Subject: Robot vacuum and mop for our floor-care range

Hello,

We make cordless floor-care appliances for retail chains. Their customers have hard floors with some short-pile rugs, a lot of hair, and no wish to clean twice. We need a robot vacuum and mop that does both in one pass, and we plan to build 200,000 a year.

It has to get under furniture, so it should be no more than 110 mm high and 370 mm across, not counting soft bristles. Dry mass should stay under 3.5 kg. It carries 300 ml of water and at least 250 ml of dirt, about 0.4 kg together. We want at least 4,500 Pa of suction at the fan and a travel speed of at least 0.25 m/s. It must cross 20 mm door thresholds.

It should map rooms and clean in rows, also in the dark. It must not fall down stairs, and it must notice when it touches furniture or wedges itself under it. Owners should be able to empty and refill it without lifting it off the floor, and to clear hair from everything that rolls or sweeps without tools.

The range runs on 14.4 V. Working power is 45 W at most, and a charge should last 2.5 hours in quiet mode. Our existing dock supplies 20 V at 0.5 A through two sprung fingers, 90 mm apart and 68 mm above the floor, and sends a 38 kHz infrared beacon. The product will be tested to IEC 60335-2-2.

We run our own moulding shop, tool room, board line and assembly lines. Around us are suppliers for castings, machined and turned parts, sheet metal, extrusions, springs, rubber, foam, textiles, motors and electronics.

Please send us a worked-out design.

Regards,
Product management, floor care

The designer's answer:

**What the floor asks for**

Full, the robot weighs about 3.4 kg, or 33 N. On a rug I allow 15% of that as rolling drag: 5 N, or 0.085 N m at each of two 68 mm wheels. A speed of 0.3 m/s means 85 rpm. Lifting a wheel onto a 16 mm edge is the peak: 17 N on a 29 mm lever is 0.49 N m, if the tyre grips.

**Seeing in the dark**

A camera in the deck would keep the robot at 80 mm, but it is blind in a dark room. A spinning laser scanner works there and adds 20 mm, for 100 mm in all. The scanner is a bought unit.

Its cap is the highest point, so it also feels low furniture. It stands on four springs over two switches and sinks 1.7 mm. Two pins hold its front edge, so that a head-on hit rocks it onto the rear switch.

**Where 300 ml of water can go**

A tank clipped under the belly is the obvious place, beside the cloth. The mop plate covers about 238 cm², so 300 ml would stand 12.6 mm deep, and only 7 mm lies between cloth and belly. Water and dirt therefore share one drawer in the rear wall. It pulls straight back once its latch is pressed down 3 mm, with the robot on the floor.

The water room is about 72 cm² by 42 mm high, or 300 ml after the finger well. The bin is 116 x 73 x 32 mm under its filter tray, or 270 ml.

The full drawer pulls the balance back: 0.4 kg about 104 mm behind the axles. A steel block of 51 x 50 x 16 mm, 0.31 kg, sits 105 mm ahead of them and cancels most of that. It is sawn from flat bar and drilled.

**Wheels that follow the floor**

Fixed axles would lose the floor when the belly rides up on a sill. Each wheel hangs on a trailing arm that drops 26 mm. Its spring is stretched 27.5 mm at about 0.54 N/mm, which gives 7 N at the tyre. That is less than the robot's weight on the wheel, so the arm drives against its upper stop and the spring acts only where the floor falls away.

The arm is also the gearbox. The motor gives 4 mN m at 5,600 rpm. Two stages for 56:1 would need a last wheel of 90 teeth, 72 mm across at module 0.8, which is larger than the tyre. Three stages give 55.9:1 with a last wheel of 35 mm. The output is 0.16 N m rated after losses, against 0.085 needed, and 0.5 N m at the current limit.

The wheel overhangs a bronze bush, which carries about 25 N on 8 x 8 mm, or 0.4 MPa. The cases are glass-filled nylon, so that pins and bush stay aligned. Gears alternate between acetal and nylon.

**Picking up dirt and hair**

The main roller is 152 mm long, and its bristles reach 0.7 mm into the floor. It hangs in a frame that pivots 48 mm ahead of it and floats 5 mm, so rugs lift the roller and not the robot. A slope on the front bar of the guard starts that lift at a sill.

Its motor drives through 6.6:1 for 0.054 N m at 1,250 rpm. I allow 2 N of drag at 20.2 mm, or 0.040 N m. Ball bearings carry both ends. The guard unlatches by hand and the roller lifts out.

The side brush has a radius of 85 mm and stands 81 mm from the mouth's nearest corner, so it hands dirt over to the roller. A 39.9:1 train gives it 0.035 N m. A screw would call for a tool whenever hair winds round the hub, so the shaft ends in two sprung legs that snap through it. The brush pulls off by hand, at an estimated 20 N, which is to be tested.

**The air's path**

Air runs from the roller through a soft bellows into the bin, up through a pleated filter, along a duct in the bay's roof to a bought 5,300 Pa blower, and out through the left flank. The blower stands on open ribs, so the exhaust cools its motor. A foam seal closes the joint between drawer and bellows.

**Touch, stairs and wedging**

The bumper covers the front half and moves 3 mm. Its posts run in windows with a V at each end. These centre it and turn a push on the flank into travel toward the two switches. Ribs then land on the chassis, so that the switches never take the blow. Two springs hold it out with 2.1 N (5 mm at 0.21 N/mm each). Three infrared sensors look down at the front edge, and a microswitch above each arm reports a dropped wheel.

**Shells and tooling**

At 200,000 a year the shells, cases and gears are injection moulded. Main walls are 2.5 mm with 0.6 degrees of draft. Chassis, top shell and bumper are PC-ABS for impact; the tank is smoked ABS. Slides form the ports, the vents, the bumper's window and the barbs on the side brush's shaft. Gaskets are die-cut foam. The charging strips are stamped brass, nickel plated.

**Power and wiring**

Four 18650 cells give 14.4 V and 2.6 Ah, or 37 Wh. The pack has its own protection board and thermistor, and a 5 A fuse follows. The main board lies flat ahead of the roller with sockets on its edges. No two upright sockets take the same plug. Leads to the arms and the roller frame have slack, and those to the top lie in loops, so that it can stand tilted while they are plugged in. Two 2 x 4 mm hoses link tank, pump and the four outlets over the cloth.

**Building and opening it**

Wheel, roller and side-brush drives are built and tested first, then lowered into the chassis. Blower, counterweight, roof and boards follow. The top closes with four screws from below, and the bumper slides on after it. The battery sits behind its own cover with two screws. The mop plate snaps on and pulls off by a lip.

**Check against the brief**

- Size: met against 370 and 110 mm, with 330 mm across the body and 100 mm high. The side brush's rubber arms stand out past the body as they turn, which makes about 341 mm at most.
- Dry mass under 3.5 kg: estimated at 3.0 kg, to be weighed.
- Water 300 ml: not shown yet. The sum gives 300 ml with no margin for moulding tolerance, so it is to be measured; if it falls short, the finger well must become shallower. Dirt 250 ml: met, 270 ml. With both on board and the mop off, the mass centre is only an estimated 8 mm ahead of the axles; a wet mop brings it closer still. That balance has to be worked out and tested, and the counterweight must grow if the nose lifts.
- Suction: met at the fan running freely, 5,300 Pa against 4,500, but missed when the other drives run at full rating under the 45 W cap. Losses to the floor are to be tested.
- Speed: met, 0.30 m/s against 0.25. It takes 85 rpm, and the motors give 5,600 / 55.9 = 100 rpm at rated load.
- 20 mm threshold: missed for a square edge, since the bumper's underside is at 16.5 mm. The bumper and cliff sensors must rise past 20 mm, and the wheels' peak torque past 19 N x 31 mm = 0.59 N m, reckoned at the 3.5 + 0.4 kg you allow, which loads the gears harder; whether they bear it, the belly's slope then lifts the nose and the tyres grip the edge has to be tested. A bevelled sill is to be tested.
- Mapping in the dark, stairs, touch and wedging: provided for, to be tested.
- Emptying and refilling on the floor: met, as bin and filler are both on the drawer.
- Hair without tools: met for roller, caster and side brush, missed for the drive wheels, which are each held by a screw. They need a hand release and room to slide off, still to be worked out, which may shorten the roller.
- 14.4 V: met. 45 W: to be tested. Fan 30, roller 15, wheels 12, side brush 1.5, scanner 2 and pump 0.5 add up to 61 W at full rating, so the controller caps the total at 45 W and slows the fan to keep to it. With all the rest at full rating the fan would be left 14 W, while 4,500 Pa takes about 30 x (4,500 / 5,300)^1.5 = 23.5 W. A more efficient fan or roller drive must close that gap; how often suction dips is to be tested.
- 2.5 hours: to be tested. Quiet mode may draw 37 / 2.5 = 15 W. Scanner, side brush and pump can take 4 W of it, so fan and roller speeds that fit the other 11 W, with wheels and boards, must first be worked out.
- Dock: met. The strips are centred 89 mm apart and 68 mm up, each 24 mm wide, and receivers face front and rear.
- IEC 60335-2-2: to be tested.
- 200,000 a year: the processes suit it; tooling is not costed.

One more miss and one doubt remain. The mop does not lift, so it has to come off before rugs are cleaned. In homes with rugs that misses the single pass asked for. A powered lift must cure it. The tank cannot rise to make room, as the charging strips sit right above it, so it must become flatter and the body wider, within the 370 - 341 = 29 mm left across; whether capacity and balance then hold is still to be worked out. The wheel gearboxes have no shaft seals and rely on closed cases and the well around them. Whether that keeps out wet dust and hair is open until a life test; if not, each axle bush needs a seal.

Open points, none of them in the model that follows:

- Higher nose and stronger wheel drive: hold up release.
- Wheels that come off by hand: hold up release.
- Full suction within 45 W: holds up release.
- Mop lift, with a flatter tank and a wider body: holds up release.

design.py (build123d, millimetres) builds the pieces and their assembly, and ends with product, the parts list, where each made piece names the folder of its shop programs. Its other words: bodies: what moves as one, the first standing still; joins: how the copies of a body hold; joints: a tree, each at 0 in the pose drawn; stops: copies that meet at the end of a range; couples: gears, screws, belts and cables; followers: pushed along until they touch; rolls: how it runs on the floor; springs: their two ends; cables: drawn only; order: each copy with the way it comes from, and how far; show: about six seconds of the product at work; along: threaded on before the wire is fixed; bends: pressed aside as the other moves; limbs: a latch, tab or flap that bends as part of its piece; yearly: how many are made in a year; spec: the ratings, loads, sizes and flows of such a product; drives: what moves each axis; tools: tool points with their payload. Part 1 of 4:

FILE: design.py
"""Robot vacuum and mop with a laser scanner. The front is toward -y, the robot's left toward +x."""
import math
from functools import cache

from build123d import *

# Moulding
WALL, THIN, DRAFT, BOSS_DRAFT = 2.5, 1.6, 0.6, 1
PILOT, CLEAR = 2.3, 3.2  # holes for 2.9 thread-forming screws
WEIGHT_PILOT, WEIGHT_CLEAR = 3.4, 4.5  # holes for 4.2 thread-forming screws
SMALL_PILOT, SMALL_CLEAR = 1.75, 2.5  # holes for 2.2 thread-forming screws
PRESS, LIGHT_PRESS = 0.08, 0.015  # interference on the diameter; the light one for steel pins in blind holes
BARB, COUNTERBORE, LEAD_IN = 0.7, 0.6, 0.4
SIDES = (1, -1)  # left, right

# Body
BODY_R, BEAD_R, DRUM_R = 162.5, 165, 151.5
BELLY_Z, SEAM_Z, SPLIT_Z, RIM_Z = 10, 21, 38, 78
FLOOR_Z = BELLY_Z + WALL
DECK_Z, BRIM_Z = 76, 70.5  # top shell under the fascia
FLANK_Y, FLANK_CORNER = 19, 6
VENT_Y, VENT_Z, VENT_PITCH, VENT_WIDTH, VENT_SLANT = (42, 103), (25, 63), 4.4, 1.7, 50
TOWERS, TOWER_Z = [(85, -106), (-50, -102.5), (72, 105.2), (-117, 97)], 58
LABEL, NOTCHES = (10, 60, -90, -22), (146.5, 14.5, 5)  # the notches in the belly's rim: radius, angle, width
REAR_WINDOW, REAR_WINDOW_R = (-27, 27, 63.4, 73.4), 160.8
DOCK_SENSOR, DOCK_EYES, LEAD_FORK = (0, 146), (15, 65.5), (-55, 75)
BEAM_Z, GUSSETS, GRID_PITCH = 31, (-33, 31, 46, 56), 22  # stiffening inside

# Fascia, buttons and turret
FASCIA_R, FASCIA_Z, BEVEL_Z, FASCIA_EDGE_Z = 149, 80, 76, 73
FLAT_RADII = [134, 129.5, 125, 124, 128, 136, 143, 145.5, 146, 146, 146, 146, 146]  # every 15 degrees from the front
FASCIA_SCREW_R, FASCIA_SCREW_ANGLES = 136.5, (20, 55, 108, 155)
CRESCENT = [(0, 134, 3.2), (8, 132.5, 2.9), (16, 129.2, 2.1), (25, 126.2, 1.0)]  # angle, inner radius, width
LIGHT_Y, FASCIA_PIN = -135.4, (0, 56)
BUTTONS, BUTTON_D = [(-24, -108), (0, -117), (24, -108)], 14.2
KEY_SWITCH_H, KEY_GAP, KEY_STROKE = 5, 0.15, 0.3  # PTS645 tactile switch, 5 high, which trips after 0.25
BUTTON_TRAVEL = KEY_GAP + KEY_STROKE  # the switch is the key's stop; the deck leaves the arms room for over 1
CARRIER_Y, CARRIER_PEG_X = -85.5, 15
TURRET, TURRET_HOLE_R, POST_R = (0, -6), 37, 34.8
CAP_Z, CAP_WAIST_Z, CAP_LIP_Z, CAP_FLAT, CAP_SIDE_R, CAP_CORNER_R, CAP_TRAVEL = 100, 92, 89.5, 35.5, 110, 20, 1.7
WELL_R, WELL_Z, FLANGE_Z = 46, 66, 76  # scanner well and turret flange
SCANNER_EAR_R, SCANNER_EAR_ANGLES, TURRET_SEAT_R, TURRET_SEAT_ANGLES = 40.5, (45, 135, 225, 315), 40, (30, 150, 210, 330)
CAP_SWITCH_ANGLES, CAP_NUB_X, TURRET_PIN, TURRET_PIN_D = (0, 180), 4.2, (13, -46), 2.6

# Bumper
BUMPER_END_Y, BUMPER_Z, BEAD_Z, BEAD_END_Y, BUMPER_TRAVEL = 10, 19.5, 22.5, -13, 3
STRIP_Z, STRIP_SCREW_R, STRIP_SCREW_ANGLES = 16.5, 158, (17, 55, 83)
WINDOW_W, WINDOW_H, WINDOW_Z, WINDOW_RIM, WINDOW_BACK_R = 58, 22, 49.5, 2.4, 158.8
GUIDE_X, GUIDE_Y, GUIDE_W, BUMPER_FLOAT = 152, (-4.2, 0.2), 3.6, 2.4  # the float is to each side
BUMP_SPRING_X, BUMP_SPRING_Y, BUMP_SPRING_Z = 34, (-155, -134), 27
BUMP_SWITCH, BUMP_PAD = (62, -136.5), (54, 61)
BUMP_SHELF, BUMP_STOP_X = (13, 7), (58.5, 62.5)  # each switch's shelf, and the strip's ribs that land on its edge
CLIFF_R, CLIFF_ANGLES, CLIFF_L, CLIFF_W, CLIFF_Z = 149.5, (-66, 0, 66), 32, 8, (19.5, 27)
CLIFF_LEADS, PLUG_HOLE = [(11, 0.6), (11, 0.6), (-11, 0.6)], (7, 6.4)  # where each lead leaves its pod; a JST GH plug of 5 x 4.15 passes

# Drive wheels
TYRE_R, HUB_R, TYRE_W, TREAD_BLOCKS, TREAD_DEPTH = 34, 29.5, 18, 16, 1.8
AXLE_Y, ARM_X = 8, 119
PIVOT_Y, PIVOT_Z, ARM_DROP = -45, SPLIT_Z, 30
WHEEL_WELL_X, WHEEL_WELL_Y = (98, 120, 135.6), (-60.6, -37, 29.5, 47)
COVER_Z, COVER_SCREWS, COVER_LUGS = 59.6, [(129, 34.6), (140.7, -12), (117, -65.7)], (0, 270, 180)
HORN_R, HORN_LEAN, HORN_W, SPRING_Z, SPRING_HOOK_Y = 26, 14, 7, 63.2, 27
DROP_SWITCH = (115.5, -29.6)

# Gear stages as module, driver's teeth, follower's teeth
WHEEL_STAGES = [(0.5, 12, 50), (0.6, 12, 46), (0.8, 12, 42)]  # 55.9 : 1
BRUSH_STAGES = [*WHEEL_STAGES[:2], (0.8, 12, 30)]  # 39.9 : 1
ROLLER_STAGES = [(0.5, 12, 62), (0.8, 22, 28)]  # 6.6 : 1
LAYERS = [(2.2, 4.7), (5.2, 8.2), (8.7, 12.2)]  # the wheels' faces above the motor's
CASE_DEPTH, ROLLER_CASE_DEPTH, ROLLER_LAYERS = 12.6, 9.6, [(2.2, 5.2), (5.7, 9.2)]
GEAR_PIN, LONG_PIN, SHORT_PIN, PIN_FLOOR = 2, 16, 10, 0.6
LONG_FOOT, PILOT_FOOT, ROLLER_BOSS_Z = -1.4, 5.6, 4.05  # the pins stand 3 or more deep in blind holes
BUSH_Z, BUSH_FLANGE = (-6.4, THIN), (16, 2)  # flanged bush 8 x 12 x 8 to ISO 2795

# Side brush, caster and battery
BRUSH, BRUSH_R, BRUSH_ANGLE, DISH_R, DISH_Z, COLLAR_R = (-101, -89), 85, 178, 45, 19.5, 16.4
SIDE_DRIVE_Z, SIDE_DRIVE_EARS = 38.2, [(-118, -79), (-70, -113)]
CASTER, CASTER_WELL_R, CASTER_TRAIL, CASTER_R = (0, -118), 24, 8, 11
CASTER_ROOF_Z, CASTER_BOSS_Z = 33, 43
BATTERY_COVER, BATTERY_SCREWS = (-62, -11, -110, -21.5), [(-15, -85.5), (-15, -30)]
BATTERY_WELL, PLUG_WELL, BATTERY_ROOF_Z = (-58.5, -19.5, -97, -24.5), (-43, -30, -107, -94), 53.5
TONGUE_Y, TONGUE_W, TONGUE_REACH, TONGUE_Z = (-79, -54), 12, 3, (15, 17)  # the cover's far edge hooks over the floor
WEIGHT, WEIGHT_Z, WEIGHT_T, WEIGHT_SCREWS = (27, 78, -122, -72), 23.6, 16, [(40, -104), (66, -90)]  # counterweight to the full tank, low and well under the antenna

# Main roller
ROLLER_Y, ROLLER_Z, ROLLER_HALF, CORE_R, BRISTLE_R, ROLLER_TWIST = 10, 19.5, 76, 11, 20.2, 80  # the bristles reach 0.7 into the floor
GUARD, MOUTH, GUARD_Z, GUARD_LATCH_X = (-94, 94, -18, 48), (-80, 80, -11, 30), (3.5, 7), (45, 73)
GUARD_RAMP, GUARD_NOSE_Z = (7, 8), BELLY_Z + 2  # run and rise of the front bar's slope, which ends inside the belly, so that a sill lifts the roller frame
CHAMBER_R, CHAMBER_X = 21, (-82.6, 81)
HINGE_X, HINGE_Y, ROLLER_FLOAT, KEEPER_SCREW_Y = 70, -38, 6.2, -46
FLOAT_STOP_X = (-82, 77)  # posts of the top shell over the chamber's ends
STRIP_FOOT, STRIP_NECK, STRIP_RIB_R = (2.4, 12), 1.6, 13.2  # a bristle strip's backing (half width, top), its neck, and the ribs whose lips hook over it
ROLLER_CASE_SCREWS = [(-15.5, ROLLER_Z), (35.5, ROLLER_Z), (25.5, 38)]  # y, z
PORT_W, PORT_H, PORT_Z, PORT_HOLE = 48, 18, 31, 4  # suction port

# Tank, air and water
TANK_HALF, TANK_Z, ROOF_Z, LATCH_HALF, LATCH_TRAVEL = 114.7, 56.8, 60.5, 27, 3
KEY_HALF, KEY_Z = 22, (42, 53.2)
ROOF_TOP = ROOF_Z + 2.2
TANK_X, TANK_Y, LATCH_Y, BAY_WALL = (-95, 65), (54, 112), 153.5, 3
TANK_FLANK, TANK_LEAD = 0.8, 3  # the flanks stand out behind a lead-in, so that the bay centres the valve on its nozzle
BIN, BIN_MOUTH, DIVIDER = (-52, TANK_X[1] + TANK_FLANK - THIN, TANK_Y[0] + THIN, 129), (-46, 57, 62, 119), 1.85
ROOF_SCREWS = [(-100.5, 57), (-100.5, 76), (70.5, 57), (133.5, 80)]
BLOWER, BLOWER_R, BLOWER_Z, DUCT_Z = (100, 80), 28.5, (35.5, 58.4), 71
OUTLET_REACH, MUFFLER_R, MUFFLER_ANGLE, MUFFLER, MUFFLER_Z = 31, 154, 110.5, (38, 36, 4), 41  # foam pad behind the left vents
FINGER_WELL, FINGER_DEPTH = (133.2, 148), 8  # under the bin lid's tab
SPEAKER, PUMP, FILLER, TANK_MAGNET, HARNESS_HOLE = (-121, 73), (-118, 78), (-74, 100), (-75, 68), (-112, 54)
PUMP_EAR, PUMP_HEAD_Z = (-131.5, 78), 30
VALVE_X, VALVE_Z, NIPPLE, WATER_Y, OUTLET_X = -102.5, 19, (-109, 62.4), 58, (-63, -21, 21, 63)
MANIFOLD_PEGS = [(6, NIPPLE[1]), (-74, WATER_Y)]
CONTACT_ANGLE, CONTACT_W, CONTACT_Z, CONTACT_SCREW_R, CONTACT_T = 16, 24, (65.2, 70.8), 143, 0.4
MOP_R, MOP_HALF, MOP_Y, MOP_LIP_HALF, CLOTH_R, CLOTH_T, HEM = 161.5, 136, 52, 50, 159, 3, 4
MOP_HOOK, MOP_HOOK_W, MOP_CURB_Z = (127.5, 62.5), 11, 17.5
REAR_HOOK, REAR_HOOK_W = (109, 101), 8
MOP_PEG, MOP_PADS = (35, 112), [(-95, 88), (0, 78), (95, 88), (0, 135)]

# Boards
MAIN_Z, MAIN_HOLES = 55, [(-63, -66), (-63, -92), (4, -50), (33, -50), (70, -66), (60, -104), (4, -103)]
MAIN_OUTLINE = [(-67, -44), (-67, -97), (-42, -97), (-42, -110), (64, -110), (76, -96), (76, -44)]
BUTTON_BOARD, BUTTON_BOARD_Z, BUTTON_HOLES = (-40, 40, -139, -97), 65, [(-35, -116), (35, -116)]
DOCK_BOARD, DOCK_BOARD_Z, DOCK_HOLES = (-21, 21, -146, -124), 44, [(-16, -129), (16, -129)]
BOARD_T, BOARD_CORNER, BOARD_HOLE = 1.6, 1.5, 2.7
EDGE_SOCKETS = {  # the mouth on the main board's edge, and the way it faces: 0 front, 90 left
    "right cliff": (-36, -110, 0), "right bumper": (-27, -110, 0), "dock eyes": (-8, -110, 0), "front cliff": (13, -110, 0), "left bumper": (42, -110, 0), "left cliff": (51, -110, 0),
    "left wheel": (76, -82, 90), "blower": (66, -44, 180), "front cap": (52, -44, 180), "rear cap": (43, -44, 180), "roller": (19, -44, 180), "right wheel": (-55, -44, 180), "battery": (-67, -79, 270)}
TOP_SOCKETS = {  # place and height; no two take the same plug
    "contacts": (-50.5, -61.5, 6.6), "bin sensor": (-50, -72.5, 4.2), "speaker": (-50, -81.8, 4.7), "pump": (-60, -58.7, 4.3), "side brush": (-50, -91.3, 5.7),
    "rear eyes": (-2, -63, 4.2), "scanner": (-6, -74, 5.7), "buttons": (-6, -86, 4.2)}


# ---------------------------------------------------------------- sketches and features
def polar(r, angle, at=(0, 0)):
    """The point at r from at; the angle counts from the front toward the left."""
    return at[0] + r * math.sin(math.radians(angle)), at[1] - r * math.cos(math.radians(angle))


def both(points):
    return [(s * x, y) for x, y in points for s in SIDES]


def path(points):
    """A closed outline of lines, facing up; a point marked "arc" is one that an arc runs through."""
    loop, edges = [*points, points[0]], []
    if sum(a[0] * b[1] - b[0] * a[1] for a, b in zip(loop, loop[1:])) < 0:
        loop.reverse()
    for k, p in enumerate(loop[1:], 1):
        if len(p) == 3:
            edges.append(Edge.make_three_point_arc(loop[k - 1][:2], p[:2], loop[k + 1][:2]))
        elif len(loop[k - 1]) == 2:
            edges.append(Edge.make_line(loop[k - 1], p))
    return Face(Wire(edges))


def poly(points, r=0):
    face = path(points)
    return face.fillet_2d(r, face.vertices()) if r else face


def rect(x0, x1, y0, y1, r=0, grow=0):
    (x0, x1), (y0, y1) = sorted((x0, x1)), sorted((y0, y1))
    return poly([(x0 - grow, y0 - grow), (x1 + grow, y0 - grow), (x1 + grow, y1 + grow), (x0 - grow, y1 + grow)], r)


def around(at, w, h, r=0):
    return rect(at[0] - w / 2, at[0] + w / 2, at[1] - h / 2, at[1] + h / 2, r)


def disc(at, d):
    return Face(Wire([Edge.make_circle(d / 2, Plane(origin=(*at, 0)))]))


def discs(points, d):
    return [disc(p, d) for p in points]


def hexagon(flats):
    return poly([polar(flats / math.sqrt(3), 30 + 60 * k) for k in range(6)])


def bar(a, b, w):
    """A round-ended bar between two centres."""
    a, b = Vector(*a), Vector(*b)
    u = (b - a).normalized() * (w / 2)
    n = Vector(-u.Y, u.X)
    xy = lambda v: (v.X, v.Y)
    return path([xy(a - n), xy(b - n), (*xy(b + u), "arc"), xy(b + n), xy(a + n), (*xy(a - u), "arc")])


def lug(at, d, angle, reach):
    """A round boss that runs on, full width, to a wall that lies at reach in the direction angle."""
    side = lambda s, along: polar(along, angle, polar(s * d / 2, angle + 90, at))
    return path([side(1, 0), side(1, reach), side(-1, reach), side(-1, 0), (*polar(-d / 2, angle, at), "arc")])


def common(a, b):
    return a.intersect(b).faces()[0]


def less(a, *others):
    return a.cut(*others).faces()[0]


def pad(sketch, z0, z1, draft=DRAFT, on=Plane.XY, mode=Mode.ADD):
    """Extrudes the sketch from z0 to z1 over the plane, narrowing toward z1. Walls up to 3 high stay straight."""
    taper = draft if abs(z1 - z0) > 3.01 or draft > 2 else 0
    solids = []
    for face in sketch if isinstance(sketch, list) else [sketch]:
        body = extrude(face, amount=abs(z1 - z0), dir=(0, 0, 1), taper=taper, mode=Mode.PRIVATE).solid()
        solids.append(on.location * Pos(0, 0, z0) * (body.mirror(Plane.XY) if z1 < z0 else body))
    return feature(solids, mode)


def feature(solids, mode):
    if mode != Mode.PRIVATE:
        add(solids, mode=mode)
    return solids


def pocket(sketch, z0, z1, draft=DRAFT, on=Plane.XY):
    pad(sketch, z0, z1, draft, on, Mode.SUBTRACT)


def drill(points, d, z0, z1, on=Plane.XY):
    pocket(discs(points, d), z0, z1, 0, on)


def pilot(points, d, z0, z1):
    """Cored holes for thread-forming screws, entered at z0."""
    pocket(discs(points, d), z0, z1, 0.8)


def funnel(at, d, z, way, size=LEAD_IN):
    """The chamfer at the mouth of a bore that is entered at z and runs toward way."""
    return lathe([(0, z), (d / 2 + size, z), (d / 2 - 0.2, z + way * (size + 0.2)), (0, z + way * (size + 0.2))], at)


def lead_in(points, d, z, way, size=LEAD_IN):
    remove([funnel(at, d, z, way, size) for at in points])


def prism(sketch, z0, z1, draft=0, on=Plane.XY):
    """A pad that stands by itself, as a tool for other features."""
    return pad(sketch, z0, z1, draft, on, Mode.PRIVATE)[0]


def spin(profile, at=(0, 0), mode=Mode.ADD, on=Plane.XY):
    """Revolves a profile of (radius, height) about the upright through at; at may be a list."""
    body = revolve(Plane.XZ * path(profile), Axis.Z, mode=Mode.PRIVATE).solid()
    return feature([on.location * Pos(*p) * Rot(0, 0, 97) * body for p in (at if isinstance(at, list) else [at])], mode)


def lathe(profile, at=(0, 0), on=Plane.XY):
    return spin(profile, at, Mode.PRIVATE, on)[0]


def ring(r0, r1, z0, z1):
    return [(r0, z0), (r1, z0), (r1, z1), (r0, z1)]


def keep(solid):
    """Trims what has been built so far to the solid."""
    remove(Solid.make_box(400, 400, 400, Plane((-200, -200, -200))).cut(solid).solids())


def remove(solids):
    add(solids, mode=Mode.SUBTRACT)


ALONG_X = Plane.YZ  # sketch in (y, z), height is x
ALONG_Y = Plane((0, 0, 0), (-1, 0, 0), (0, 1, 0))  # sketch in (-x, z), height is y


def hook(at, way, width, z0, z1, thick=1.2, barb=BARB, ramp=BARB):
    """A snap arm that rises from z0 and catches at z1. Its face is at the point, and its barb stands out along y, to the side way, on a ramp that lets go when it is pulled."""
    y, tip = at[1], z1 + ramp
    side = [(y - way * (thick + 0.04 * (z1 - z0)), z0), (y, z0), (y, z1), (y + way * barb, tip), (y + way * barb, tip + 0.6), (y - way * 0.3, tip + 2.6), (y - way * (thick - 0.1), tip + 2.6)]
    arm = prism(poly(side), at[0] - width / 2, at[0] + width / 2, on=ALONG_X)
    return arm.intersect(prism(around(at, width, 12), z0, tip + 3, DRAFT)).solids()[0]


def hook_window(at, way, width, z0, z1):
    """The steel that comes through the floor to form a snap arm's face, up to its barb at z1."""
    grow = (z1 - z0) * math.tan(math.radians(DRAFT))
    return prism(rect(at[0] - width / 2 - 0.2, at[0] + width / 2 + 0.2, at[1], at[1] + way * 1.5, 0, grow), z0, z1, DRAFT)


FASCIA_SCREWS = both([polar(FASCIA_SCREW_R, a) for a in FASCIA_SCREW_ANGLES])
STRIP_SCREWS = both([polar(STRIP_SCREW_R, a) for a in STRIP_SCREW_ANGLES])
SCANNER_EARS = [polar(SCANNER_EAR_R, a, TURRET) for a in SCANNER_EAR_ANGLES]
TURRET_SEATS = [polar(TURRET_SEAT_R, a, TURRET) for a in TURRET_SEAT_ANGLES]
TURRET_POSTS = [polar(POST_R, 90 * k, TURRET) for k in range(4)]
CAP_SWITCHES = [polar(TURRET_SEAT_R, a, TURRET) for a in CAP_SWITCH_ANGLES]
REAR_HOOKS = [Pos(s * REAR_HOOK[0], REAR_HOOK[1]) * Rot(0, 0, -90 * s) for s in SIDES]  # their barbs face outward
CLIFF_SCREWS = [polar(CLIFF_R, a) for a in CLIFF_ANGLES]
CONTACT_SCREWS = both([polar(CONTACT_SCREW_R, 180 - CONTACT_ANGLE)])
CARRIER_PEGS = both([(CARRIER_PEG_X, CARRIER_Y)])
SWITCH_PITCH, SWITCH_T, SWITCH_HINGE = 6.5, 5.8, (-5.4, 5.3)  # 13 x 6 subminiature microswitch


def switch_pegs(at):
    return [(at[0] + s * SWITCH_PITCH / 2, at[1]) for s in SIDES]


def at_cliffs(face):
    return [Rot(0, 0, a) * Pos(0, -CLIFF_R) * face for a in CLIFF_ANGLES]


# ---------------------------------------------------------------- chassis
def rear_plan(t):
    face = common(disc((0, 0), 2 * (BODY_R - t)), rect(-200, 200, FLANK_Y + t, 200))
    return face.fillet_2d(FLANK_CORNER - t, [v for v in face.vertices() if v.Y < FLANK_Y + t + 0.1])


@cache
def belly(t):
    """The bowl of the chassis, t inside its outer face."""
    top, rear_top = (SPLIT_Z, SEAM_Z) if t == 0 else (80, 80)
    ramp = poly([(FLANK_Y - 1, 19.4 + t), (45, BELLY_Z + t), (45, 0), (200, 0), (200, 90), (FLANK_Y - 1, 90)])
    with BuildPart() as part:
        spin([(0, BELLY_Z + t), (152 - 0.35 * t, BELLY_Z + t), (166, 20.6 + 1.25 * t), (166, 80), (0, 80)])
        pad(rear_plan(t), 0, rear_top, 0, mode=Mode.INTERSECT)
        pad(ramp, -170, 170, 0, ALONG_X, Mode.INTERSECT)
        spin([(0, BELLY_Z + t), (120 - 0.1 * t, BELLY_Z + t), (135 - 0.4 * t, 14 + 0.92 * t, "arc"), (146 - 0.35 * t, SEAM_Z + t), (DRUM_R - t, SEAM_Z + t),
              (DRUM_R - t + (top - SEAM_Z) * (0.012 if t else -0.012), top), (0, top)])
        spin(dish(t), BRUSH, Mode.SUBTRACT)
    return part.part


def wheel_well(s, t=0, front=WHEEL_WELL_Y[0]):
    (x0, x1, x2), (_, _, y2, y3) = WHEEL_WELL_X, WHEEL_WELL_Y
    points = [(x0 - t, front - t), (x2 + t, front - t), (x2 + t, y2 + t), (x1 + t, y2 + t), (x1 + t, y3 + t), (x0 - t, y3 + t)]
    face = poly([(s * x, y) for x, y in points])
    if front == WHEEL_WELL_Y[0]:
        face = face.fillet_2d(6 + t, [v for v in face.vertices() if abs(v.X) > x2 - 1 and v.Y < 0])
    return face


def battery_cover_plan(grow=0):
    return less(rect(*BATTERY_COVER, 5 + grow, grow), disc(CASTER, 2 * (CASTER_WELL_R + 2 - grow)))


def dish(t=0):
    """The cone over the side brush, raised by t."""
    return [(0, 0), (DISH_R + 6, 0), (DISH_R + 6, 8.1 + t), (15, DISH_Z + t), (0, DISH_Z + t)]


def guide_window(s):
    """Where a guide post of the bumper may go. A V at each end centres the bumper, and the front one turns a push from the side into travel toward the switches."""
    (y0, y1), side = GUIDE_Y, BUMPER_FLOAT
    centres = path([(0, y0), (side, y0 + side), (side, y1 + side), (0, y1 + BUMPER_TRAVEL), (-side, y1 + side), (-side, y0 + side)])
    return Pos(s * GUIDE_X, 0) * Face(centres.outer_wire().offset_2d(GUIDE_W / 2))


def bump_shelf(s):
    return around((s * BUMP_SWITCH[0], BUMP_SWITCH[1] - 0.5), *BUMP_SHELF)


@cache
def chassis_rooms():
    """What opens downward: battery well, caster well, screw towers, sensor pockets and the cores of the tall bosses."""
    rooms = [prism(battery_cover_plan(0.2), 5, FLOOR_Z), prism(rect(*BATTERY_WELL, 2), FLOOR_Z - 1, BATTERY_ROOF_Z - 1.8, DRAFT)]
    rooms += [prism(rect(*PLUG_WELL, 1.5), FLOOR_Z - 1, BATTERY_ROOF_Z - 1.8, DRAFT)]
    rooms += pad([rect(BATTERY_COVER[0] - 0.25, BATTERY_WELL[0] + 1, y - TONGUE_W / 2 - 0.4, y + TONGUE_W / 2 + 0.4) for y in TONGUE_Y], FLOOR_Z - 1, TONGUE_Z[1] + 0.9, mode=Mode.PRIVATE)
    rooms += [lathe([(0, 5), (CASTER_WELL_R + 0.2, 5), (CASTER_WELL_R - 0.2, CASTER_ROOF_Z), (0, CASTER_ROOF_Z)], CASTER)]
    rooms += pad(discs(TOWERS, 7.6), 5, TOWER_Z - WALL, mode=Mode.PRIVATE) + pad(discs(ROOF_SCREWS, 4.8), 5, ROOF_Z - 10, mode=Mode.PRIVATE)
    return rooms + pad(at_cliffs(around((0, 0), CLIFF_L + 0.5, CLIFF_W + 0.5, 1.7)), 15, CLIFF_Z[1], mode=Mode.PRIVATE)


def chassis_ports(end=TANK_Y[1] + 1):
    """The suction port and the water socket, through the bay's walls."""
    return [prism(around((0, PORT_Z), PORT_W + 2 * PORT_HOLE, PORT_H + 2 * PORT_HOLE, 6 + PORT_HOLE), end, 49, on=ALONG_Y), prism(disc((-VALVE_X, VALVE_Z), 5), end, 108, on=ALONG_Y)]


def make_chassis():
    (xl, xr), (y0, y1) = (TANK_X[1] + 0.6, TANK_X[0] - 0.6), (TANK_Y[0] - 1.5, TANK_Y[1] - 0.4)
    bay_face = lambda t: [(-114.5, y1 - t), (xr - t, y1 - t), (xr - t, y0 - t), (xl + t, y0 - t), (xl + t, y1 - t), (114.5, y1 - t)]
    bay = poly(bay_face(0) + bay_face(BAY_WALL)[::-1])
    opening, ledge = (GUARD[0] - 1.7, GUARD[1] + 1.7, GUARD[2] - 1.5, GUARD[3] + 1.8), SEAM_Z + WALL
    spring_x, spring_y = BUMP_SPRING_X, BUMP_SPRING_Y[1]
    with BuildPart() as part:
        # Walls, wells and posts on the floor
        pad([wheel_well(s, WALL) for s in SIDES] + [lug((s * x, y), 6.2, s * a, 4) for (x, y), a in zip(COVER_SCREWS, COVER_LUGS) for s in SIDES], BELLY_Z, SPLIT_Z)
        pad([rect(s * 136, s * 139.5, PIVOT_Y - 5, PIVOT_Y + 5) for s in SIDES] + [rect(-99, -95.6, 47.5, 51.5)], BELLY_Z, SPLIT_Z)
        pocket([wheel_well(s) for s in SIDES], SPLIT_Z, 5)
        pad([bay, disc(ROOF_SCREWS[3], 7.6)] + [lug(p, 7.6, -math.copysign(90, p[0]), 3.6) for p in ROOF_SCREWS[:3]], BELLY_Z, ROOF_Z)
        pad(discs(TOWERS, 10.6), BELLY_Z, TOWER_Z)
        pad([around((TOWERS[1][0], TOWERS[1][1] + 2.3), 10.2, 4.6), rect(TOWERS[1][0], PLUG_WELL[0] - 1, TOWERS[1][1] - 4.4, TOWERS[1][1] + 1)], BELLY_Z, BATTERY_ROOF_Z)
        pad(around((xl + 3.3, y1 - 3.3), 3.2, 3.2), BELLY_Z, TOWER_Z, 0)
        pad(disc((-17.7, -98.6), 5.4), BELLY_Z, CASTER_ROOF_Z + WALL)
        pad([rect(*BATTERY_WELL, 2 + WALL, WALL), rect(*PLUG_WELL, 3.5, 2.3)], BELLY_Z, BATTERY_ROOF_Z)
        pad(battery_cover_plan(1.8), BELLY_Z + 0.5, FLOOR_Z + WALL, 0)
        pad([lug(p, 5.6, 270, 3.5) for p in BATTERY_SCREWS], FLOOR_Z, 21)
        tongue_beds = [rect(BATTERY_COVER[0] - TONGUE_REACH - 0.6, BATTERY_COVER[0], y - TONGUE_W / 2 - 0.4, y + TONGUE_W / 2 + 0.4) for y in TONGUE_Y]
        pad(tongue_beds, FLOOR_Z - 0.4, TONGUE_Z[0])
        pad(discs(WEIGHT_SCREWS, 8.4), BELLY_Z, WEIGHT_Z)
        pad(disc(CASTER, 2 * CASTER_WELL_R + 4), BELLY_Z, CASTER_ROOF_Z + WALL)
        pad(disc(CASTER, 8), CASTER_ROOF_Z, CASTER_BOSS_Z)
        pad(discs(DOCK_HOLES, 4.6), CASTER_ROOF_Z + 1, DOCK_BOARD_Z)
        pad(discs(SIDE_DRIVE_EARS, 5), BELLY_Z, SIDE_DRIVE_Z - THIN)
        pad([rect(*ends, opening[2] - 1.8, opening[2]) for ends in ((-97, -63), (-14, 97))], BELLY_Z, ROLLER_Z - 1.2)
        pad([rect(xl + 1, 93, y0 - 2.7, y0 - 0.6), rect(xl + 1, ROOF_SCREWS[2][0] + 2.4, y0 - 1.5, y0 + 2)], BELLY_Z, 28)
        pad([rect(s * (HINGE_X + d - 1.2), s * (HINGE_X + d + 1.2), KEEPER_SCREW_Y, HINGE_Y + 5) for s in SIDES for d in (-5.5, 5.5)]
            + [rect(s * (HINGE_X - 6.7), s * (HINGE_X + 6.7), KEEPER_SCREW_Y - 1, KEEPER_SCREW_Y + 1) for s in SIDES] + discs(both([(HINGE_X, KEEPER_SCREW_Y)]), 4.8), BELLY_Z, ROLLER_Z + 2.7)
        # The blower stands on four open ribs, so that its exhaust sweeps the motor; two posts carry the muffler
        pad([Pos(*BLOWER) * Rot(0, 0, 20 + 90 * k) * around((21.4, 0), 2.4, 16) for k in range(4)], BELLY_Z, BLOWER_Z[0] - 3)
        pad([rect(124, 132, 49.6, 51.7)], BELLY_Z, 44)
        pad([Rot(0, 0, MUFFLER_ANGLE) * rect(s * (MUFFLER[0] / 2 - 3), s * MUFFLER[0] / 2, -MUFFLER_R, 3.2 - MUFFLER_R) for s in SIDES], BELLY_Z, MUFFLER_Z + MUFFLER[1] / 2)
        spin([(8.1, BELLY_Z), (10, BELLY_Z), (9.8, 22), (8.5, 22), (8.25, 21.4)], PUMP)
        pad(lug(PUMP_EAR, 4.8, 90, 4.4), BELLY_Z, PUMP_HEAD_Z)
        pad([around((x, y + 1), MOP_HOOK_W, 2.4) for x, y in both([MOP_HOOK])] + [at * rect(-REAR_HOOK_W / 2, REAR_HOOK_W / 2, -0.2, 3.4) for at in REAR_HOOKS], BELLY_Z, MOP_CURB_Z)
        spin([(0, BELLY_Z), (1.6, BELLY_Z), (1.4, 20), (0, 20)], NIPPLE)
        pad([rect(-18.5, 97, -67, -65), bar((-96.6, -60.5), MAIN_HOLES[0], 2), rect(25, 84, -105, -103), rect(32, 34, -104, -20), rect(3, 5, -93, -20), rect(84, 86, -102, -66)], BELLY_Z, BEAM_Z)
        pad([rect(x - 0.8, x + 0.8, -104, -20) for x in (18, 48)] + [rect(-10, 85, y - 0.8, y + 0.8) for y in (-78, -90)] + [rect(-10, 60, y - 0.8, y + 0.8) for y in (-36, -50)], BELLY_Z, FLOOR_Z + 7)
        pad([Rot(0, 0, a) * rect(-0.8, 0.8, -DRUM_R, -133) for a in GUSSETS], BELLY_Z, BEAM_Z)
        pocket(rect(*WEIGHT, 0, 0.5), BEAM_Z + 1, WEIGHT_Z)
        pad([lug(p, 5.2, 90, 3.9) if p[0] < BATTERY_WELL[0] else disc(p, 5.2) for p in MAIN_HOLES], BELLY_Z, MAIN_Z)
        pad([rect(s * 40 - 6, s * 40 + 6, y0 - 1, TANK_Y[0] + 0.4) for s in SIDES], BELLY_Z + 0.5, FLOOR_Z + 1.5, 0)
        pad([rect(x - 1, x + 1, TANK_Y[0] + 1, 138) for x in (-70, 0, 55)], FLOOR_Z - 1, FLOOR_Z + 0.3)
        pad([rect(s * spring_x + d - 1.1, s * spring_x + d + 1.1, -147 if d == 0 else -141, spring_y) for s in SIDES for d in (-4.1, 0, 4.1)] + [rect(s * spring_x - 5.2, s * spring_x + 5.2, spring_y - 0.7, spring_y + 1.8) for s in SIDES], BELLY_Z, BUMP_SPRING_Z + 4)
        keep(belly(1))
        # The bowl, with the dish over the side brush; its wall gives way to the wheel wells' corners
        add(belly(0) - belly(WALL) - pad([rect(s * 126, s * 150, -72, -36) for s in SIDES], SPLIT_Z + 1, ledge, mode=Mode.PRIVATE))
        pocket([rect(s * 147, s * 166, FLANK_Y - 0.2, 24) for s in SIDES], SPLIT_Z + 1, SEAM_Z, 0)
        pocket(less(rect(-TANK_HALF - 0.6, TANK_HALF + 0.6, y1 + 0.1, 170), disc((0, 0), 300)), SEAM_Z + 1, FLOOR_Z, 0)
        pocket(rect(*LABEL, 5), BELLY_Z, BELLY_Z + 0.4)
        pocket(tongue_beds, TONGUE_Z[0] + 2.5, TONGUE_Z[0])
        pocket(discs(both([polar(*NOTCHES[:2])]), NOTCHES[2]), SEAM_Z - 2.2, SEAM_Z + 0.8)
        spin([(COLLAR_R - 1.5, SEAM_Z + 0.5), (COLLAR_R - 1.4, DISH_Z - 2), (COLLAR_R - 0.1, DISH_Z - 2), (COLLAR_R, SEAM_Z + 0.5)], BRUSH)  # keeps hair from the brush's hub
        # Cliff sensor pods, and the bumper's guides, spring beds and switch shelves
        pad(at_cliffs(around((0, 0), CLIFF_L + 3, CLIFF_W + 3, 3)) + [rect(-10, 10, -145, -140)], SEAM_Z, CLIFF_Z[1] + THIN)
        pocket([around((s * (BUMP_SWITCH[0] - 1.5), BUMP_SWITCH[1] - 2), 20, 16) for s in SIDES] + [rect(s * 146, s * 153, GUIDE_Y[0] - 4, GUIDE_Y[1] + 7) for s in SIDES], SPLIT_Z + 1, ledge)
        pad([bump_shelf(s) for s in SIDES] + [rect(s * 147, s * 157.6, GUIDE_Y[0] - 5, GUIDE_Y[1] + 8, 1.5) for s in SIDES], SEAM_Z, ledge)
        pad(discs(both(switch_pegs(BUMP_SWITCH)), 2 + PRESS / 2), ledge - 1, ledge + 3, 0)
        pocket([guide_window(s) for s in SIDES], SEAM_Z - 1, ledge + 1, 0)
        pocket([rect(s * spring_x - w, s * spring_x + w, -152, y) for s in SIDES for w, y in ((3.5, spring_y + 0.14), (5.8, -141.2))], SPLIT_Z + 1, BUMP_SPRING_Z - 3.1)
        # Openings and rooms
        pocket([wheel_well(s, 0, WHEEL_WELL_Y[1]) for s in SIDES], SPLIT_Z, 5)
        pocket(rect(*opening), FLOOR_Z + 0.5, BELLY_Z - 0.5)
        remove(chassis_rooms() + chassis_ports())
        for s in SIDES:
            drill([(PIVOT_Y, PIVOT_Z)], 28.4, s * 94, s * 99, ALONG_X)
            drill([(PIVOT_Y, PIVOT_Z)], 6.3, s * 135, s * 140, ALONG_X)
            pocket(bar((HINGE_Y, ROLLER_Z), (HINGE_Y, 30), 5.3), s * (HINGE_X - 8), s * (HINGE_X + 8), 0, ALONG_X)
        pocket([around((x, y - 1.35), MOP_HOOK_W + 0.8, 3) for x, y in both([MOP_HOOK])] + [at * around((0, -1.35), REAR_HOOK_W + 0.8, 3) for at in REAR_HOOKS], MOP_CURB_Z + 0.5, BELLY_Z - 0.5)
        pocket([Rot(0, 0, a) * around((x, y - CLIFF_R), *PLUG_HOLE) for a, (x, y) in zip(CLIFF_ANGLES, CLIFF_LEADS)], SPLIT_Z + 1, CLIFF_Z[1] - 0.5)
        pocket(at_cliffs(around((0, 0), 6.5, 7)), SPLIT_Z + 1, CLIFF_Z[1] + THIN)
        drill(CLIFF_SCREWS, 2.3, CLIFF_Z[1] - 0.5, CLIFF_Z[1] + 2)
        drill(both([MOP_PEG]), 3.2, BELLY_Z - 1, FLOOR_Z + 1)
        drill([BRUSH], 11, DISH_Z - 1, DISH_Z + 3)
        pocket(disc(BRUSH, 31), SPLIT_Z + 1, ledge)  # clears the side drive
        drill([CASTER], 4.2, CASTER_ROOF_Z - 1, CASTER_BOSS_Z)
        drill([NIPPLE], 1.4, BELLY_Z - 1, 21)
        drill(MANIFOLD_PEGS, 1.9, BELLY_Z - 1, FLOOR_Z + 1)
        pocket(rect(PLUG_WELL[0] + 2.5, PLUG_WELL[1] - 2.5, PLUG_WELL[2] - 4, PLUG_WELL[2] + 2), BATTERY_ROOF_Z + 1, 36)  # the battery's lead
        # Screw holes
        drill(TOWERS, CLEAR, TOWER_Z - 3, TOWER_Z)
        pilot(ROOF_SCREWS, PILOT, ROOF_Z, ROOF_Z - 10.5)
        pilot(both(COVER_SCREWS), PILOT, SPLIT_Z, SPLIT_Z - 9)
        pilot(BATTERY_SCREWS, PILOT, FLOOR_Z, 21.5)
        pilot(WEIGHT_SCREWS, WEIGHT_PILOT, WEIGHT_Z, WEIGHT_Z - 10.2)
        pilot(MAIN_HOLES, SMALL_PILOT, MAIN_Z, MAIN_Z - 6.5)
        pilot([PUMP_EAR], SMALL_PILOT, PUMP_HEAD_Z, PUMP_HEAD_Z - 6.5)
        pilot(DOCK_HOLES, SMALL_PILOT, DOCK_BOARD_Z, DOCK_BOARD_Z - 6.5)
        pilot(SIDE_DRIVE_EARS, SMALL_PILOT, SIDE_DRIVE_Z - THIN, SIDE_DRIVE_Z - 8)
        pilot(both([(HINGE_X, KEEPER_SCREW_Y)]), SMALL_PILOT, ROLLER_Z + 2.7, ROLLER_Z - 3)
    return part.part


def make_battery_cover():
    with BuildPart() as part:
        pad(battery_cover_plan(), BELLY_Z, FLOOR_Z)
        x0, x1, y0, y1 = BATTERY_WELL
        pad([rect(x0 + 0.5, x1 - 0.5, y - 0.6, y + 0.6) for y in (y0 + 3, y0 + 25, y1 - 25, y1 - 3)], FLOOR_Z, FLOOR_Z + 0.8)
        edge, (low, high) = BATTERY_COVER[0], TONGUE_Z
        tip = edge - TONGUE_REACH
        tongue = poly([(edge, FLOOR_Z), (edge + 2.7, FLOOR_Z), (edge + 2.4, high), (tip + 0.1, high), (tip, low + 0.6), (tip + 0.8, low), (edge + 0.05, low)])
        for y in TONGUE_Y:
            add(prism(tongue, -y - TONGUE_W, -y + TONGUE_W, on=Plane.XZ).intersect(prism(around((edge, y), 12, TONGUE_W), FLOOR_Z, high + 1, DRAFT)).solids())
        spin(dish(), BRUSH, Mode.SUBTRACT)
        drill(BATTERY_SCREWS, CLEAR, BELLY_Z, FLOOR_Z)
        drill(BATTERY_SCREWS, 6, BELLY_Z, BELLY_Z + 0.8)
    return part.part


WEIGHT_POST, WEIGHT_POST_HOLE = MAIN_HOLES[5], 5.5


def make_counterweight():
    """Keeps the centre of mass ahead of the axles with a full tank. It slips over one of the main board's posts."""
    with BuildPart() as part:
        pad(rect(*WEIGHT), 0, WEIGHT_T, 0)
        drill(WEIGHT_SCREWS, WEIGHT_CLEAR, 0, WEIGHT_T)
        drill([WEIGHT_POST], WEIGHT_POST_HOLE, 0, WEIGHT_T)
    return part.part


# ---------------------------------------------------------------- top shell, fascia and turret
@cache
def shell_skin(t):
    """The top shell's body, t inside its outer face."""
    low = SEAM_Z if t == 0 else 15
    with BuildPart() as part:
        if t == 0:
            pad(rear_plan(0), SEAM_Z, RIM_Z)
            chamfer(part.edges().group_by(Axis.Z)[-1], 0.8)
            gutter = lathe([(0, BRIM_Z), (146, BRIM_Z), (155.5, 73, "arc"), (160, RIM_Z), (160, 80), (0, 80)])
            remove(gutter.intersect(prism(rect(-170, 170, FLANK_Y + 2.6, 175), 81, 68, DRAFT)).solids())
            spin([(0, BRIM_Z), (149.6, BRIM_Z), (149.9, 72.6), (158, RIM_Z + 0.5), (0, RIM_Z + 0.5)], mode=Mode.SUBTRACT)
        else:
            pad(rear_plan(t - 0.06), low, RIM_Z)
            spin([(0, low), (165, low), (165, 75.4 - t), (157.6 + 0.6 * t, 75.4 - t), (153 + 0.3 * t, 71.6 - t, "arc"), (146, BRIM_Z - t), (0, BRIM_Z - t)], mode=Mode.INTERSECT)
        foot = SPLIT_Z + 0.2 if t == 0 else low
        spin([(0, foot), (DRUM_R - t + (SPLIT_Z - foot) * 0.011, foot), (DRUM_R - 0.35 - t, BRIM_Z - t), (132 - 0.5 * t, BRIM_Z - t), (127 - 0.4 * t, DECK_Z - t), (0, DECK_Z - t)])
        spin([(0, WELL_Z - t), (WELL_R - 0.15 + t, WELL_Z - t), (WELL_R + t, DECK_Z + 1), (0, DECK_Z + 1)], TURRET, Mode.SUBTRACT)
    return part.part


def vent_slots(width):
    """Slanted slots in (y, z), whole at the front of the field and broken into shorter dashes toward the rear."""
    (y0, y1), (z0, z1), slots = VENT_Y, VENT_Z, []
    cos, sin = math.cos(math.radians(VENT_SLANT)), math.sin(math.radians(VENT_SLANT))
    for k in range(-6, int((y1 - y0) / VENT_PITCH)):
        foot = y0 + k * VENT_PITCH
        start, end = max(0, (y0 - foot) / cos), min((z1 - z0) / sin, (y1 - foot) / cos)
        while end - start > 1:
            dash = max(3, 30 - 0.6 * (foot + start * cos - y0) - 0.25 * start + 3 * (k % 2))
            stop = end if end - start - dash < 5 else start + dash
            slots.append(bar((foot + start * cos, z0 + start * sin), (foot + stop * cos, z0 + stop * sin), width))
            start = stop + VENT_WIDTH + 1.6
    return slots


def vents(width=VENT_WIDTH):
    slots = []
    for face in vent_slots(width):
        wall = math.sqrt(BODY_R ** 2 - face.center().X ** 2)
        slots += [prism(face, s * (wall - 9), s * (wall + 6), on=ALONG_X) for s in SIDES]
    return slots


def shell_openings():
    """The tank's opening in the rear wall, and the notch in the skirt behind the front window."""
    return [prism(rect(-TANK_HALF - 1.1, TANK_HALF + 1.1, 108, 170), 15, ROOF_Z, DRAFT), prism(rect(-23, 23, -156, -140), 15, 58, DRAFT)]


def rear_recesses(end=170):
    """The beds that back the two contacts, with a slit for each leg, and the rear window's bed with its two eyes."""
    (z0, z1), (x, z) = CONTACT_Z, DOCK_EYES
    plan = lambda back: [poly([(s * 31.5, 158.3 - back), (s * 57.5, 150.85 - back), (s * 57.5, end), (s * 31.5, end)]) for s in SIDES]
    rooms = pad(plan(0), z0 - 0.2, z1 + 0.2, 0, mode=Mode.PRIVATE) + pad(plan(2.6), z0 - 0.2, z0 + 1, 0, mode=Mode.PRIVATE)
    rooms += pad([bar((s * x - 2.5, z), (s * x + 2.5, z), 3.6) for s in SIDES], 156, end, 0, ALONG_Y, Mode.PRIVATE)
    return rooms + prism(rect(*REAR_WINDOW, 1), 150, end, on=ALONG_Y).cut(lathe(ring(0, REAR_WINDOW_R, 0, 100))).solids()


def float_stop():
    """The crown of the roller's chamber, as (y, z), with the frame fully risen."""
    y, z = polar(ROLLER_Y - HINGE_Y, 90 + ROLLER_FLOAT, (HINGE_Y, ROLLER_Z))
    return y, z + CHAMBER_R + 1.8

def plain_top_shell():
    """All but the vents."""
    ribs = [rect(s * 62 - 0.6, s * 62 + 0.6, -100, 104) for s in SIDES] + [rect(s * 98 - 0.6, s * 98 + 0.6, -70, 50) for s in SIDES] + [rect(-w, w, y - 0.6, y + 0.6) for y, w in ((-68, 98), (50, 98), (90, 62))]
    with BuildPart() as part:
        # Bosses under the deck
        pad(discs(TOWERS, 6.4), DECK_Z, TOWER_Z)
        pad(discs(BUTTON_HOLES, 4.8), DECK_Z, BUTTON_BOARD_Z + BOARD_T)
        pad(discs(CONTACT_SCREWS, 4.8), BRIM_Z, CONTACT_Z[0] + CONTACT_T)
        pad(discs(both([DROP_SWITCH]), 4), DECK_Z, COVER_Z + SWITCH_T + 0.25, BOSS_DRAFT)  # hold the drop switches on their pegs
        pad([around((LEAD_FORK[0] + s * 2.7, LEAD_FORK[1]), 2, 3) for s in SIDES], DECK_Z, 66.4)  # guides the contacts' leads
        y, z = float_stop()
        pad([around((x, y), *sides) for x in FLOAT_STOP_X for sides in ((2.2, 8), (6, 2.2))], DECK_Z, z)  # the roller frame's upper stop
        backing = lathe([(158.5, ROOF_TOP + 0.3), (160.6, ROOF_TOP + 0.3), (160.6, 74), (158.35, 74)])
        add(backing.intersect(prism(rect(-29, 29, 150, 170), 75, 60, DRAFT)).solids())  # keeps the wall whole where the latch pulls on it
        grid = [GRID_PITCH * k for k in range(-5, 6)]
        pad([rect(x - 0.7, x + 0.7, -94, 61) for x in grid[1:-1]] + [rect(-128, 128, y - 0.7, y + 0.7) for y in grid[1:-3]], DECK_Z, DECK_Z - 5.4)
        keep(shell_skin(1))
        add(shell_skin(0) - shell_skin(WALL))
        remove(shell_openings() + rear_recesses())
        tab = math.degrees(math.atan2(BUMP_SWITCH[0], -BUMP_SWITCH[1]))
        pad([Rot(0, 0, s * tab) * around((0, WALL / 2 - DRUM_R), 8, 2) for s in SIDES], SPLIT_Z + 1, SEAM_Z + WALL + SWITCH_T + 0.25)  # hold the bumper's switches on their pegs
        # Seats on the deck for fascia, buttons, scanner and turret
        pad(ribs, DECK_Z - 0.5, FASCIA_Z - WALL)
        pad(discs(CARRIER_PEGS, 2.5), DECK_Z - 0.5, FASCIA_Z - WALL)
        pad(disc(FASCIA_PIN, 7), DECK_Z - 0.5, RIM_Z)
        pad(discs(CONTACT_SCREWS, 4.8), BRIM_Z - 0.5, BRIM_Z + 2)
        pad([rect(s * 43, s * (WELL_R + 1.5), TURRET[1] - 1, TURRET[1] + 1) for s in SIDES], WELL_Z - 0.5, FASCIA_Z - WALL)
        pad(discs(SCANNER_EARS, 5.8), WELL_Z - 0.5, 73, BOSS_DRAFT)
        pad(discs(TURRET_SEATS, 3.7), WELL_Z - 0.5, FLANGE_Z - CAP_TRAVEL, BOSS_DRAFT)
        # Two pins hold the turret's front edge, so that a hit on the cap rocks its rear down onto the second switch
        r, shoulder = TURRET_PIN_D / 2, FLANGE_Z - CAP_TRAVEL - 0.4
        spin([(0, WELL_Z - 0.5), (2.3, WELL_Z - 0.5), (2.15, shoulder), (r + 0.03, shoulder), (r - 0.02, FASCIA_Z - WALL - 0.4), (r - 0.3, FASCIA_Z - WALL - 0.1), (0, FASCIA_Z - WALL - 0.1)], both([TURRET_PIN]))
        pad([around(at, 15.6, SWITCH_T + 2.8) for at in CAP_SWITCHES], WELL_Z - 0.5, WELL_Z + 2.5)
        pocket([around(at, 12.8 - PRESS, SWITCH_T - PRESS) for at in CAP_SWITCHES], WELL_Z + 2.5, WELL_Z)
        pocket([around(at, *sides) for at in CAP_SWITCHES for sides in ((12, 2.4), (6, 5.2))], WELL_Z + 0.5, WELL_Z - 2.5)  # for the tags, and the JST GH plug of 3.75 x 4.15
        pocket([rect(x - 2.2, x + 2.2, y, CARRIER_Y - 8) for x, y in BUTTONS], DECK_Z, DECK_Z - 0.6)  # lets the keys' arms dip
        drill([TURRET], 66, WELL_Z - 3, WELL_Z + 1)
        pocket(bar((84, 80), BLOWER, 40), 80, 66, 0)
        pocket(around((0, LIGHT_Y), 28, 5), BRIM_Z + 0.5, BRIM_Z - 2.5)
        drill(BUTTONS, BUTTON_D + 1.5, DECK_Z - 3, DECK_Z + 1)
        pilot(TOWERS, PILOT, TOWER_Z, TOWER_Z + 9)
        pilot(SCANNER_EARS, PILOT, WELL_Z - WALL, 73.5)
        pilot(BUTTON_HOLES, SMALL_PILOT, BUTTON_BOARD_Z + BOARD_T, DECK_Z - WALL)
        pilot(CONTACT_SCREWS, SMALL_PILOT, CONTACT_Z[0] + CONTACT_T, BRIM_Z + 2.5)
        drill(FASCIA_SCREWS, SMALL_CLEAR, BRIM_Z - 3, BRIM_Z + 1)
        drill(FASCIA_SCREWS, 4.7, BRIM_Z - WALL - 0.5, BRIM_Z - WALL + COUNTERBORE)
    return part.part


def make_top_shell():
    with BuildPart() as part:
        add(plain_top_shell())
        remove(vents())
    return part.part


def make_rear_window():
    with BuildPart() as part:
        add(lathe(ring(REAR_WINDOW_R + 0.03, BODY_R - 0.5, 0, 100)).intersect(prism(rect(*REAR_WINDOW, 0.9, -0.12), 150, 170, on=ALONG_Y)).solids())
    return part.part


def closed_curve(radii, z):
    """A smooth outline through radii given every 15 degrees from the front to the rear."""
    points = [(*polar(r, 15 * k), z) for k, r in enumerate(radii + radii[-2:0:-1])]
    return Wire([Edge.make_spline(points[12:] + points[:12], periodic=True, parameters=list(range(25)))])


@cache
def fascia_skin(t):
    edge = [FASCIA_R - 0.85 * t] * len(FLAT_RADII)
    with BuildPart() as part:
        loft([Face(closed_curve(edge, FASCIA_EDGE_Z - 4 * t)), Face(closed_curve(edge, BEVEL_Z - 0.9 * t)), Face(closed_curve([r - 0.7 * t for r in FLAT_RADII], FASCIA_Z - t))], ruled=True)
    return part.part


def crescent(gap=0):
    rows = [(s * a * (1 + gap / 50), r, w) for s, half in ((-1, CRESCENT[:0:-1]), (1, CRESCENT)) for a, r, w in half]
    inner, outer = [polar(r - gap, a) for a, r, w in rows], [polar(r + w + gap, a) for a, r, w in rows]
    return Face(Wire([Edge.make_spline(outer), Edge.make_line(outer[-1], inner[-1]), Edge.make_spline(inner[::-1]), Edge.make_line(inner[0], outer[0])]))


def make_fascia():
    with BuildPart() as part:
        pad(discs(FASCIA_SCREWS, 4.6), FASCIA_Z, BRIM_Z)
        keep(fascia_skin(1))
        add(fascia_skin(0) - fascia_skin(WALL))
        drill([TURRET], 2 * TURRET_HOLE_R, 77, 81)
        drill(BUTTONS, BUTTON_D + 0.5, 77, 81)
        drill([FASCIA_PIN], 7.4, 77, RIM_Z + 0.1)
        pocket(crescent(0.08), 75, 81, 0)
        pilot(FASCIA_SCREWS, SMALL_PILOT, BRIM_Z, 75.8)
    return part.part


def make_light_guide():
    with BuildPart() as part:
        pad(crescent(), 76.9, FASCIA_Z - 0.1)
        pad(around((0, LIGHT_Y), 16, 1.8), 77, 68.5)
    return part.part


def make_buttons():
    under = FASCIA_Z - WALL
    with BuildPart() as part:
        spin([(0, under - 1), (BUTTON_D / 2, under - 1), (BUTTON_D / 2, FASCIA_Z - 0.3), (BUTTON_D / 2 - 0.3, FASCIA_Z), (0, FASCIA_Z)], BUTTONS)
        # Spring arms, carrier bar and stems
        pad([rect(x - 1.5, x + 1.5, y + 5, CARRIER_Y) for x, y in BUTTONS], under - 1, under)
        pad(around((0, CARRIER_Y), 56, 6, 1.5), DECK_Z, under)
        spin(ring(1.5, BUTTON_D / 2 - 1.5, under - 1, under + 1), BUTTONS, Mode.SUBTRACT)
        pad(discs(BUTTONS, 3), under - 1, BUTTON_BOARD_Z + BOARD_T + KEY_SWITCH_H + KEY_GAP, BOSS_DRAFT)
        drill(CARRIER_PEGS, 2.6, DECK_Z, under)
    return part.part


def make_turret_frame():
    under = FASCIA_Z - WALL
    with BuildPart() as part:
        pad([Pos(*TURRET) * Rot(0, 0, 90 * k) * around((0, -POST_R), 4, 3.4, 1) for k in range(4)], under, CAP_WAIST_Z - 1, BOSS_DRAFT)
        spin([(33, FLANGE_Z), (45, FLANGE_Z), (45, under), (TURRET_HOLE_R - 0.3, under), (TURRET_HOLE_R - 0.3, FASCIA_Z - 0.3), (33, FASCIA_Z - 1.2)], TURRET)
        # Pegs for the cap, key notches, slots for the two pins and the nubs over the switches
        pad(discs(TURRET_POSTS, 2), CAP_WAIST_Z - 1, CAP_WAIST_Z + 2.5, BOSS_DRAFT)
        pocket([rect(s * 42.7, s * 47, TURRET[1] - 1.4, TURRET[1] + 1.4) for s in SIDES], FLANGE_Z, under)
        pocket([bar((x - 0.2, y), (x + 0.2, y), TURRET_PIN_D + 0.25) for x, y in both([TURRET_PIN])], FLANGE_Z, under)
        pad([disc((CAP_NUB_X, y), 2.4) for _, y in CAP_SWITCHES], FLANGE_Z, FLANGE_Z - 0.6)
    return part.part


def cap_plan(t):
    """A square with bowed sides and round corners, one corner forward."""
    face = disc(polar(CAP_SIDE_R - CAP_FLAT, 45), 2 * (CAP_SIDE_R - t))
    for angle in (135, 225, 315):
        face = common(face, disc(polar(CAP_SIDE_R - CAP_FLAT, angle), 2 * (CAP_SIDE_R - t)))
    return Pos(*TURRET) * face.fillet_2d(CAP_CORNER_R - t, face.vertices())


@cache
def cap_room():
    with BuildPart() as part:
        pad(cap_plan(2.6), CAP_LIP_Z - 1, CAP_Z - WALL, 1)
        fillet(part.edges().group_by(Axis.Z)[-1], 3)
    return part.part


def make_turret_cap():
    with BuildPart() as part:
        pad(cap_plan(0), CAP_WAIST_Z, CAP_Z, 1.5)
        fillet(part.edges().group_by(Axis.Z)[-1], 5.5)
        pad(cap_plan(0), CAP_WAIST_Z, CAP_LIP_Z, 28)
        remove(cap_room())
        pad([bar(post, polar(POST_R + 1.8, 90 * k, TURRET), 4.6) for k, post in enumerate(TURRET_POSTS)], CAP_Z - 2.3, CAP_WAIST_Z - 1, BOSS_DRAFT)
        pocket(discs(TURRET_POSTS, 2), CAP_WAIST_Z - 1, CAP_Z - 2.6, BOSS_DRAFT)
    return part.part


CONTACT_REACH, CONTACT_LEG = 18.4, [(4, 8), (CONTACT_W / 2, 15)]


def make_charging_contact():
    """The leg lies on z = 0 with its screw hole at the origin; the face stands up at +y."""
    reach, high, t = CONTACT_REACH, CONTACT_Z[1] - CONTACT_Z[0], CONTACT_T
    k = t * (1 - math.sqrt(0.5))
    side = path([(-4, 0), (reach - 2 * t, 0), (reach - 2 * k, 2 * k, "arc"), (reach, 2 * t), (reach, high), (reach - t, high), (reach - t, 2 * t), (reach - t - k, t + k, "arc"), (reach - 2 * t, t), (-4, t)])
    with BuildPart() as part:
        pad(side, -CONTACT_W / 2, CONTACT_W / 2, 0, ALONG_X)
        pad(poly([(-4, -4), (4, -4), *CONTACT_LEG, (CONTACT_W / 2, 20), (-CONTACT_W / 2, 20), *[(-x, y) for x, y in CONTACT_LEG[::-1]]]), -1, 7, 0, mode=Mode.INTERSECT)
        drill([(0, 0)], SMALL_CLEAR, 0, t)
    return part.part


# ---------------------------------------------------------------- bumper
def bumper_skin(t):
    """All that lies inside the bumper's wall and under its gutter, t in from the outer face."""
    if t == 0:
        return lathe([(0, BUMPER_Z), (163, BUMPER_Z), (163, BEAD_Z), (162.4, RIM_Z - 1), (161.6, RIM_Z), (160.2, RIM_Z), (156, 74.2, "arc"), (149, 72.5), (0, 72.5)])
    return lathe([(0, 15), (163.08 - t, 15), (162.43 - t, 76.2 - t), (158.4 + 0.4 * t, 76.2 - t), (154.5 + 0.3 * t, 73.5 - 0.95 * t, "arc"), (149, 72.5 - 0.72 * t), (0, 72.5 - 0.72 * t)])


def bumper_half():
    return prism(rect(-190, 190, -190, BUMPER_END_Y + 0.6), BUMPER_Z - 1, RIM_Z + 1, DRAFT)


def window_back():
    return lathe(ring(0, WINDOW_BACK_R, 0, 100))


def window_plan(grow=0):
    half = (WINDOW_W - WINDOW_H) / 2
    return bar((-half, WINDOW_Z), (half, WINDOW_Z), WINDOW_H + 2 * grow)


def make_bumper():
    sx, (sy, _), (x0, x1), foot = BUMP_SPRING_X, BUMP_SPRING_Y, BUMP_PAD, SEAM_Z + WALL + 0.5
    with BuildPart() as part:
        # Screw bosses, spring seats and switch ribs inside
        pad([Rot(0, 0, s * a) * lug((0, -STRIP_SCREW_R), 5.6, 0, 4.5) for a in STRIP_SCREW_ANGLES for s in SIDES], RIM_Z, BUMPER_Z)
        face = BUMP_SWITCH[1] - 8.2
        pad([poly([(s * x, y) for x, y in ((x0, face), (x1, face), (x1, -153), (x1 - 2.6, -153), (x1 - 2.6, face - 2.4), (x0, face - 2.4))]) for s in SIDES], RIM_Z, foot)
        pad([rect(s * sx - 1.4, s * sx + 1.4, -161, sy + 0.55) for s in SIDES], RIM_Z, foot)
        pad([rect(s * (sx + 3.9) - 0.1, s * (sx + 6.2), -161, sy + 2.4) for s in SIDES], RIM_Z, foot)
        keep(bumper_skin(1))
        add(bumper_skin(0) - bumper_skin(WALL))
        drill([(0, 0)], 290, 69, 74)
        keep(bumper_half())
        bead = lathe([(162, BEAD_Z - 1.8), (164, BEAD_Z - 1.8), (BEAD_R, BEAD_Z - 0.6), (BEAD_R, BEAD_Z + 0.6), (164, BEAD_Z + 1.8), (162, BEAD_Z + 1.8)])
        add(bead.intersect(prism(poly([(-170, -170), (170, -170), (170, BEAD_END_Y - 6), (161, BEAD_END_Y + 1), (-161, BEAD_END_Y + 1), (-170, BEAD_END_Y - 6)]), 15, 30)).solids())
        pocket(window_plan(), -170, -155, 0, ALONG_Y)
        rim = lathe([(161.7, 20), (170, 20), (170, 70), (161.3, 70)])
        remove(rim.intersect(prism(window_plan(WINDOW_RIM), -170, -150, on=ALONG_Y)).solids())
        pilot(STRIP_SCREWS, SMALL_PILOT, BUMPER_Z, BUMPER_Z + 9)
    return part.part
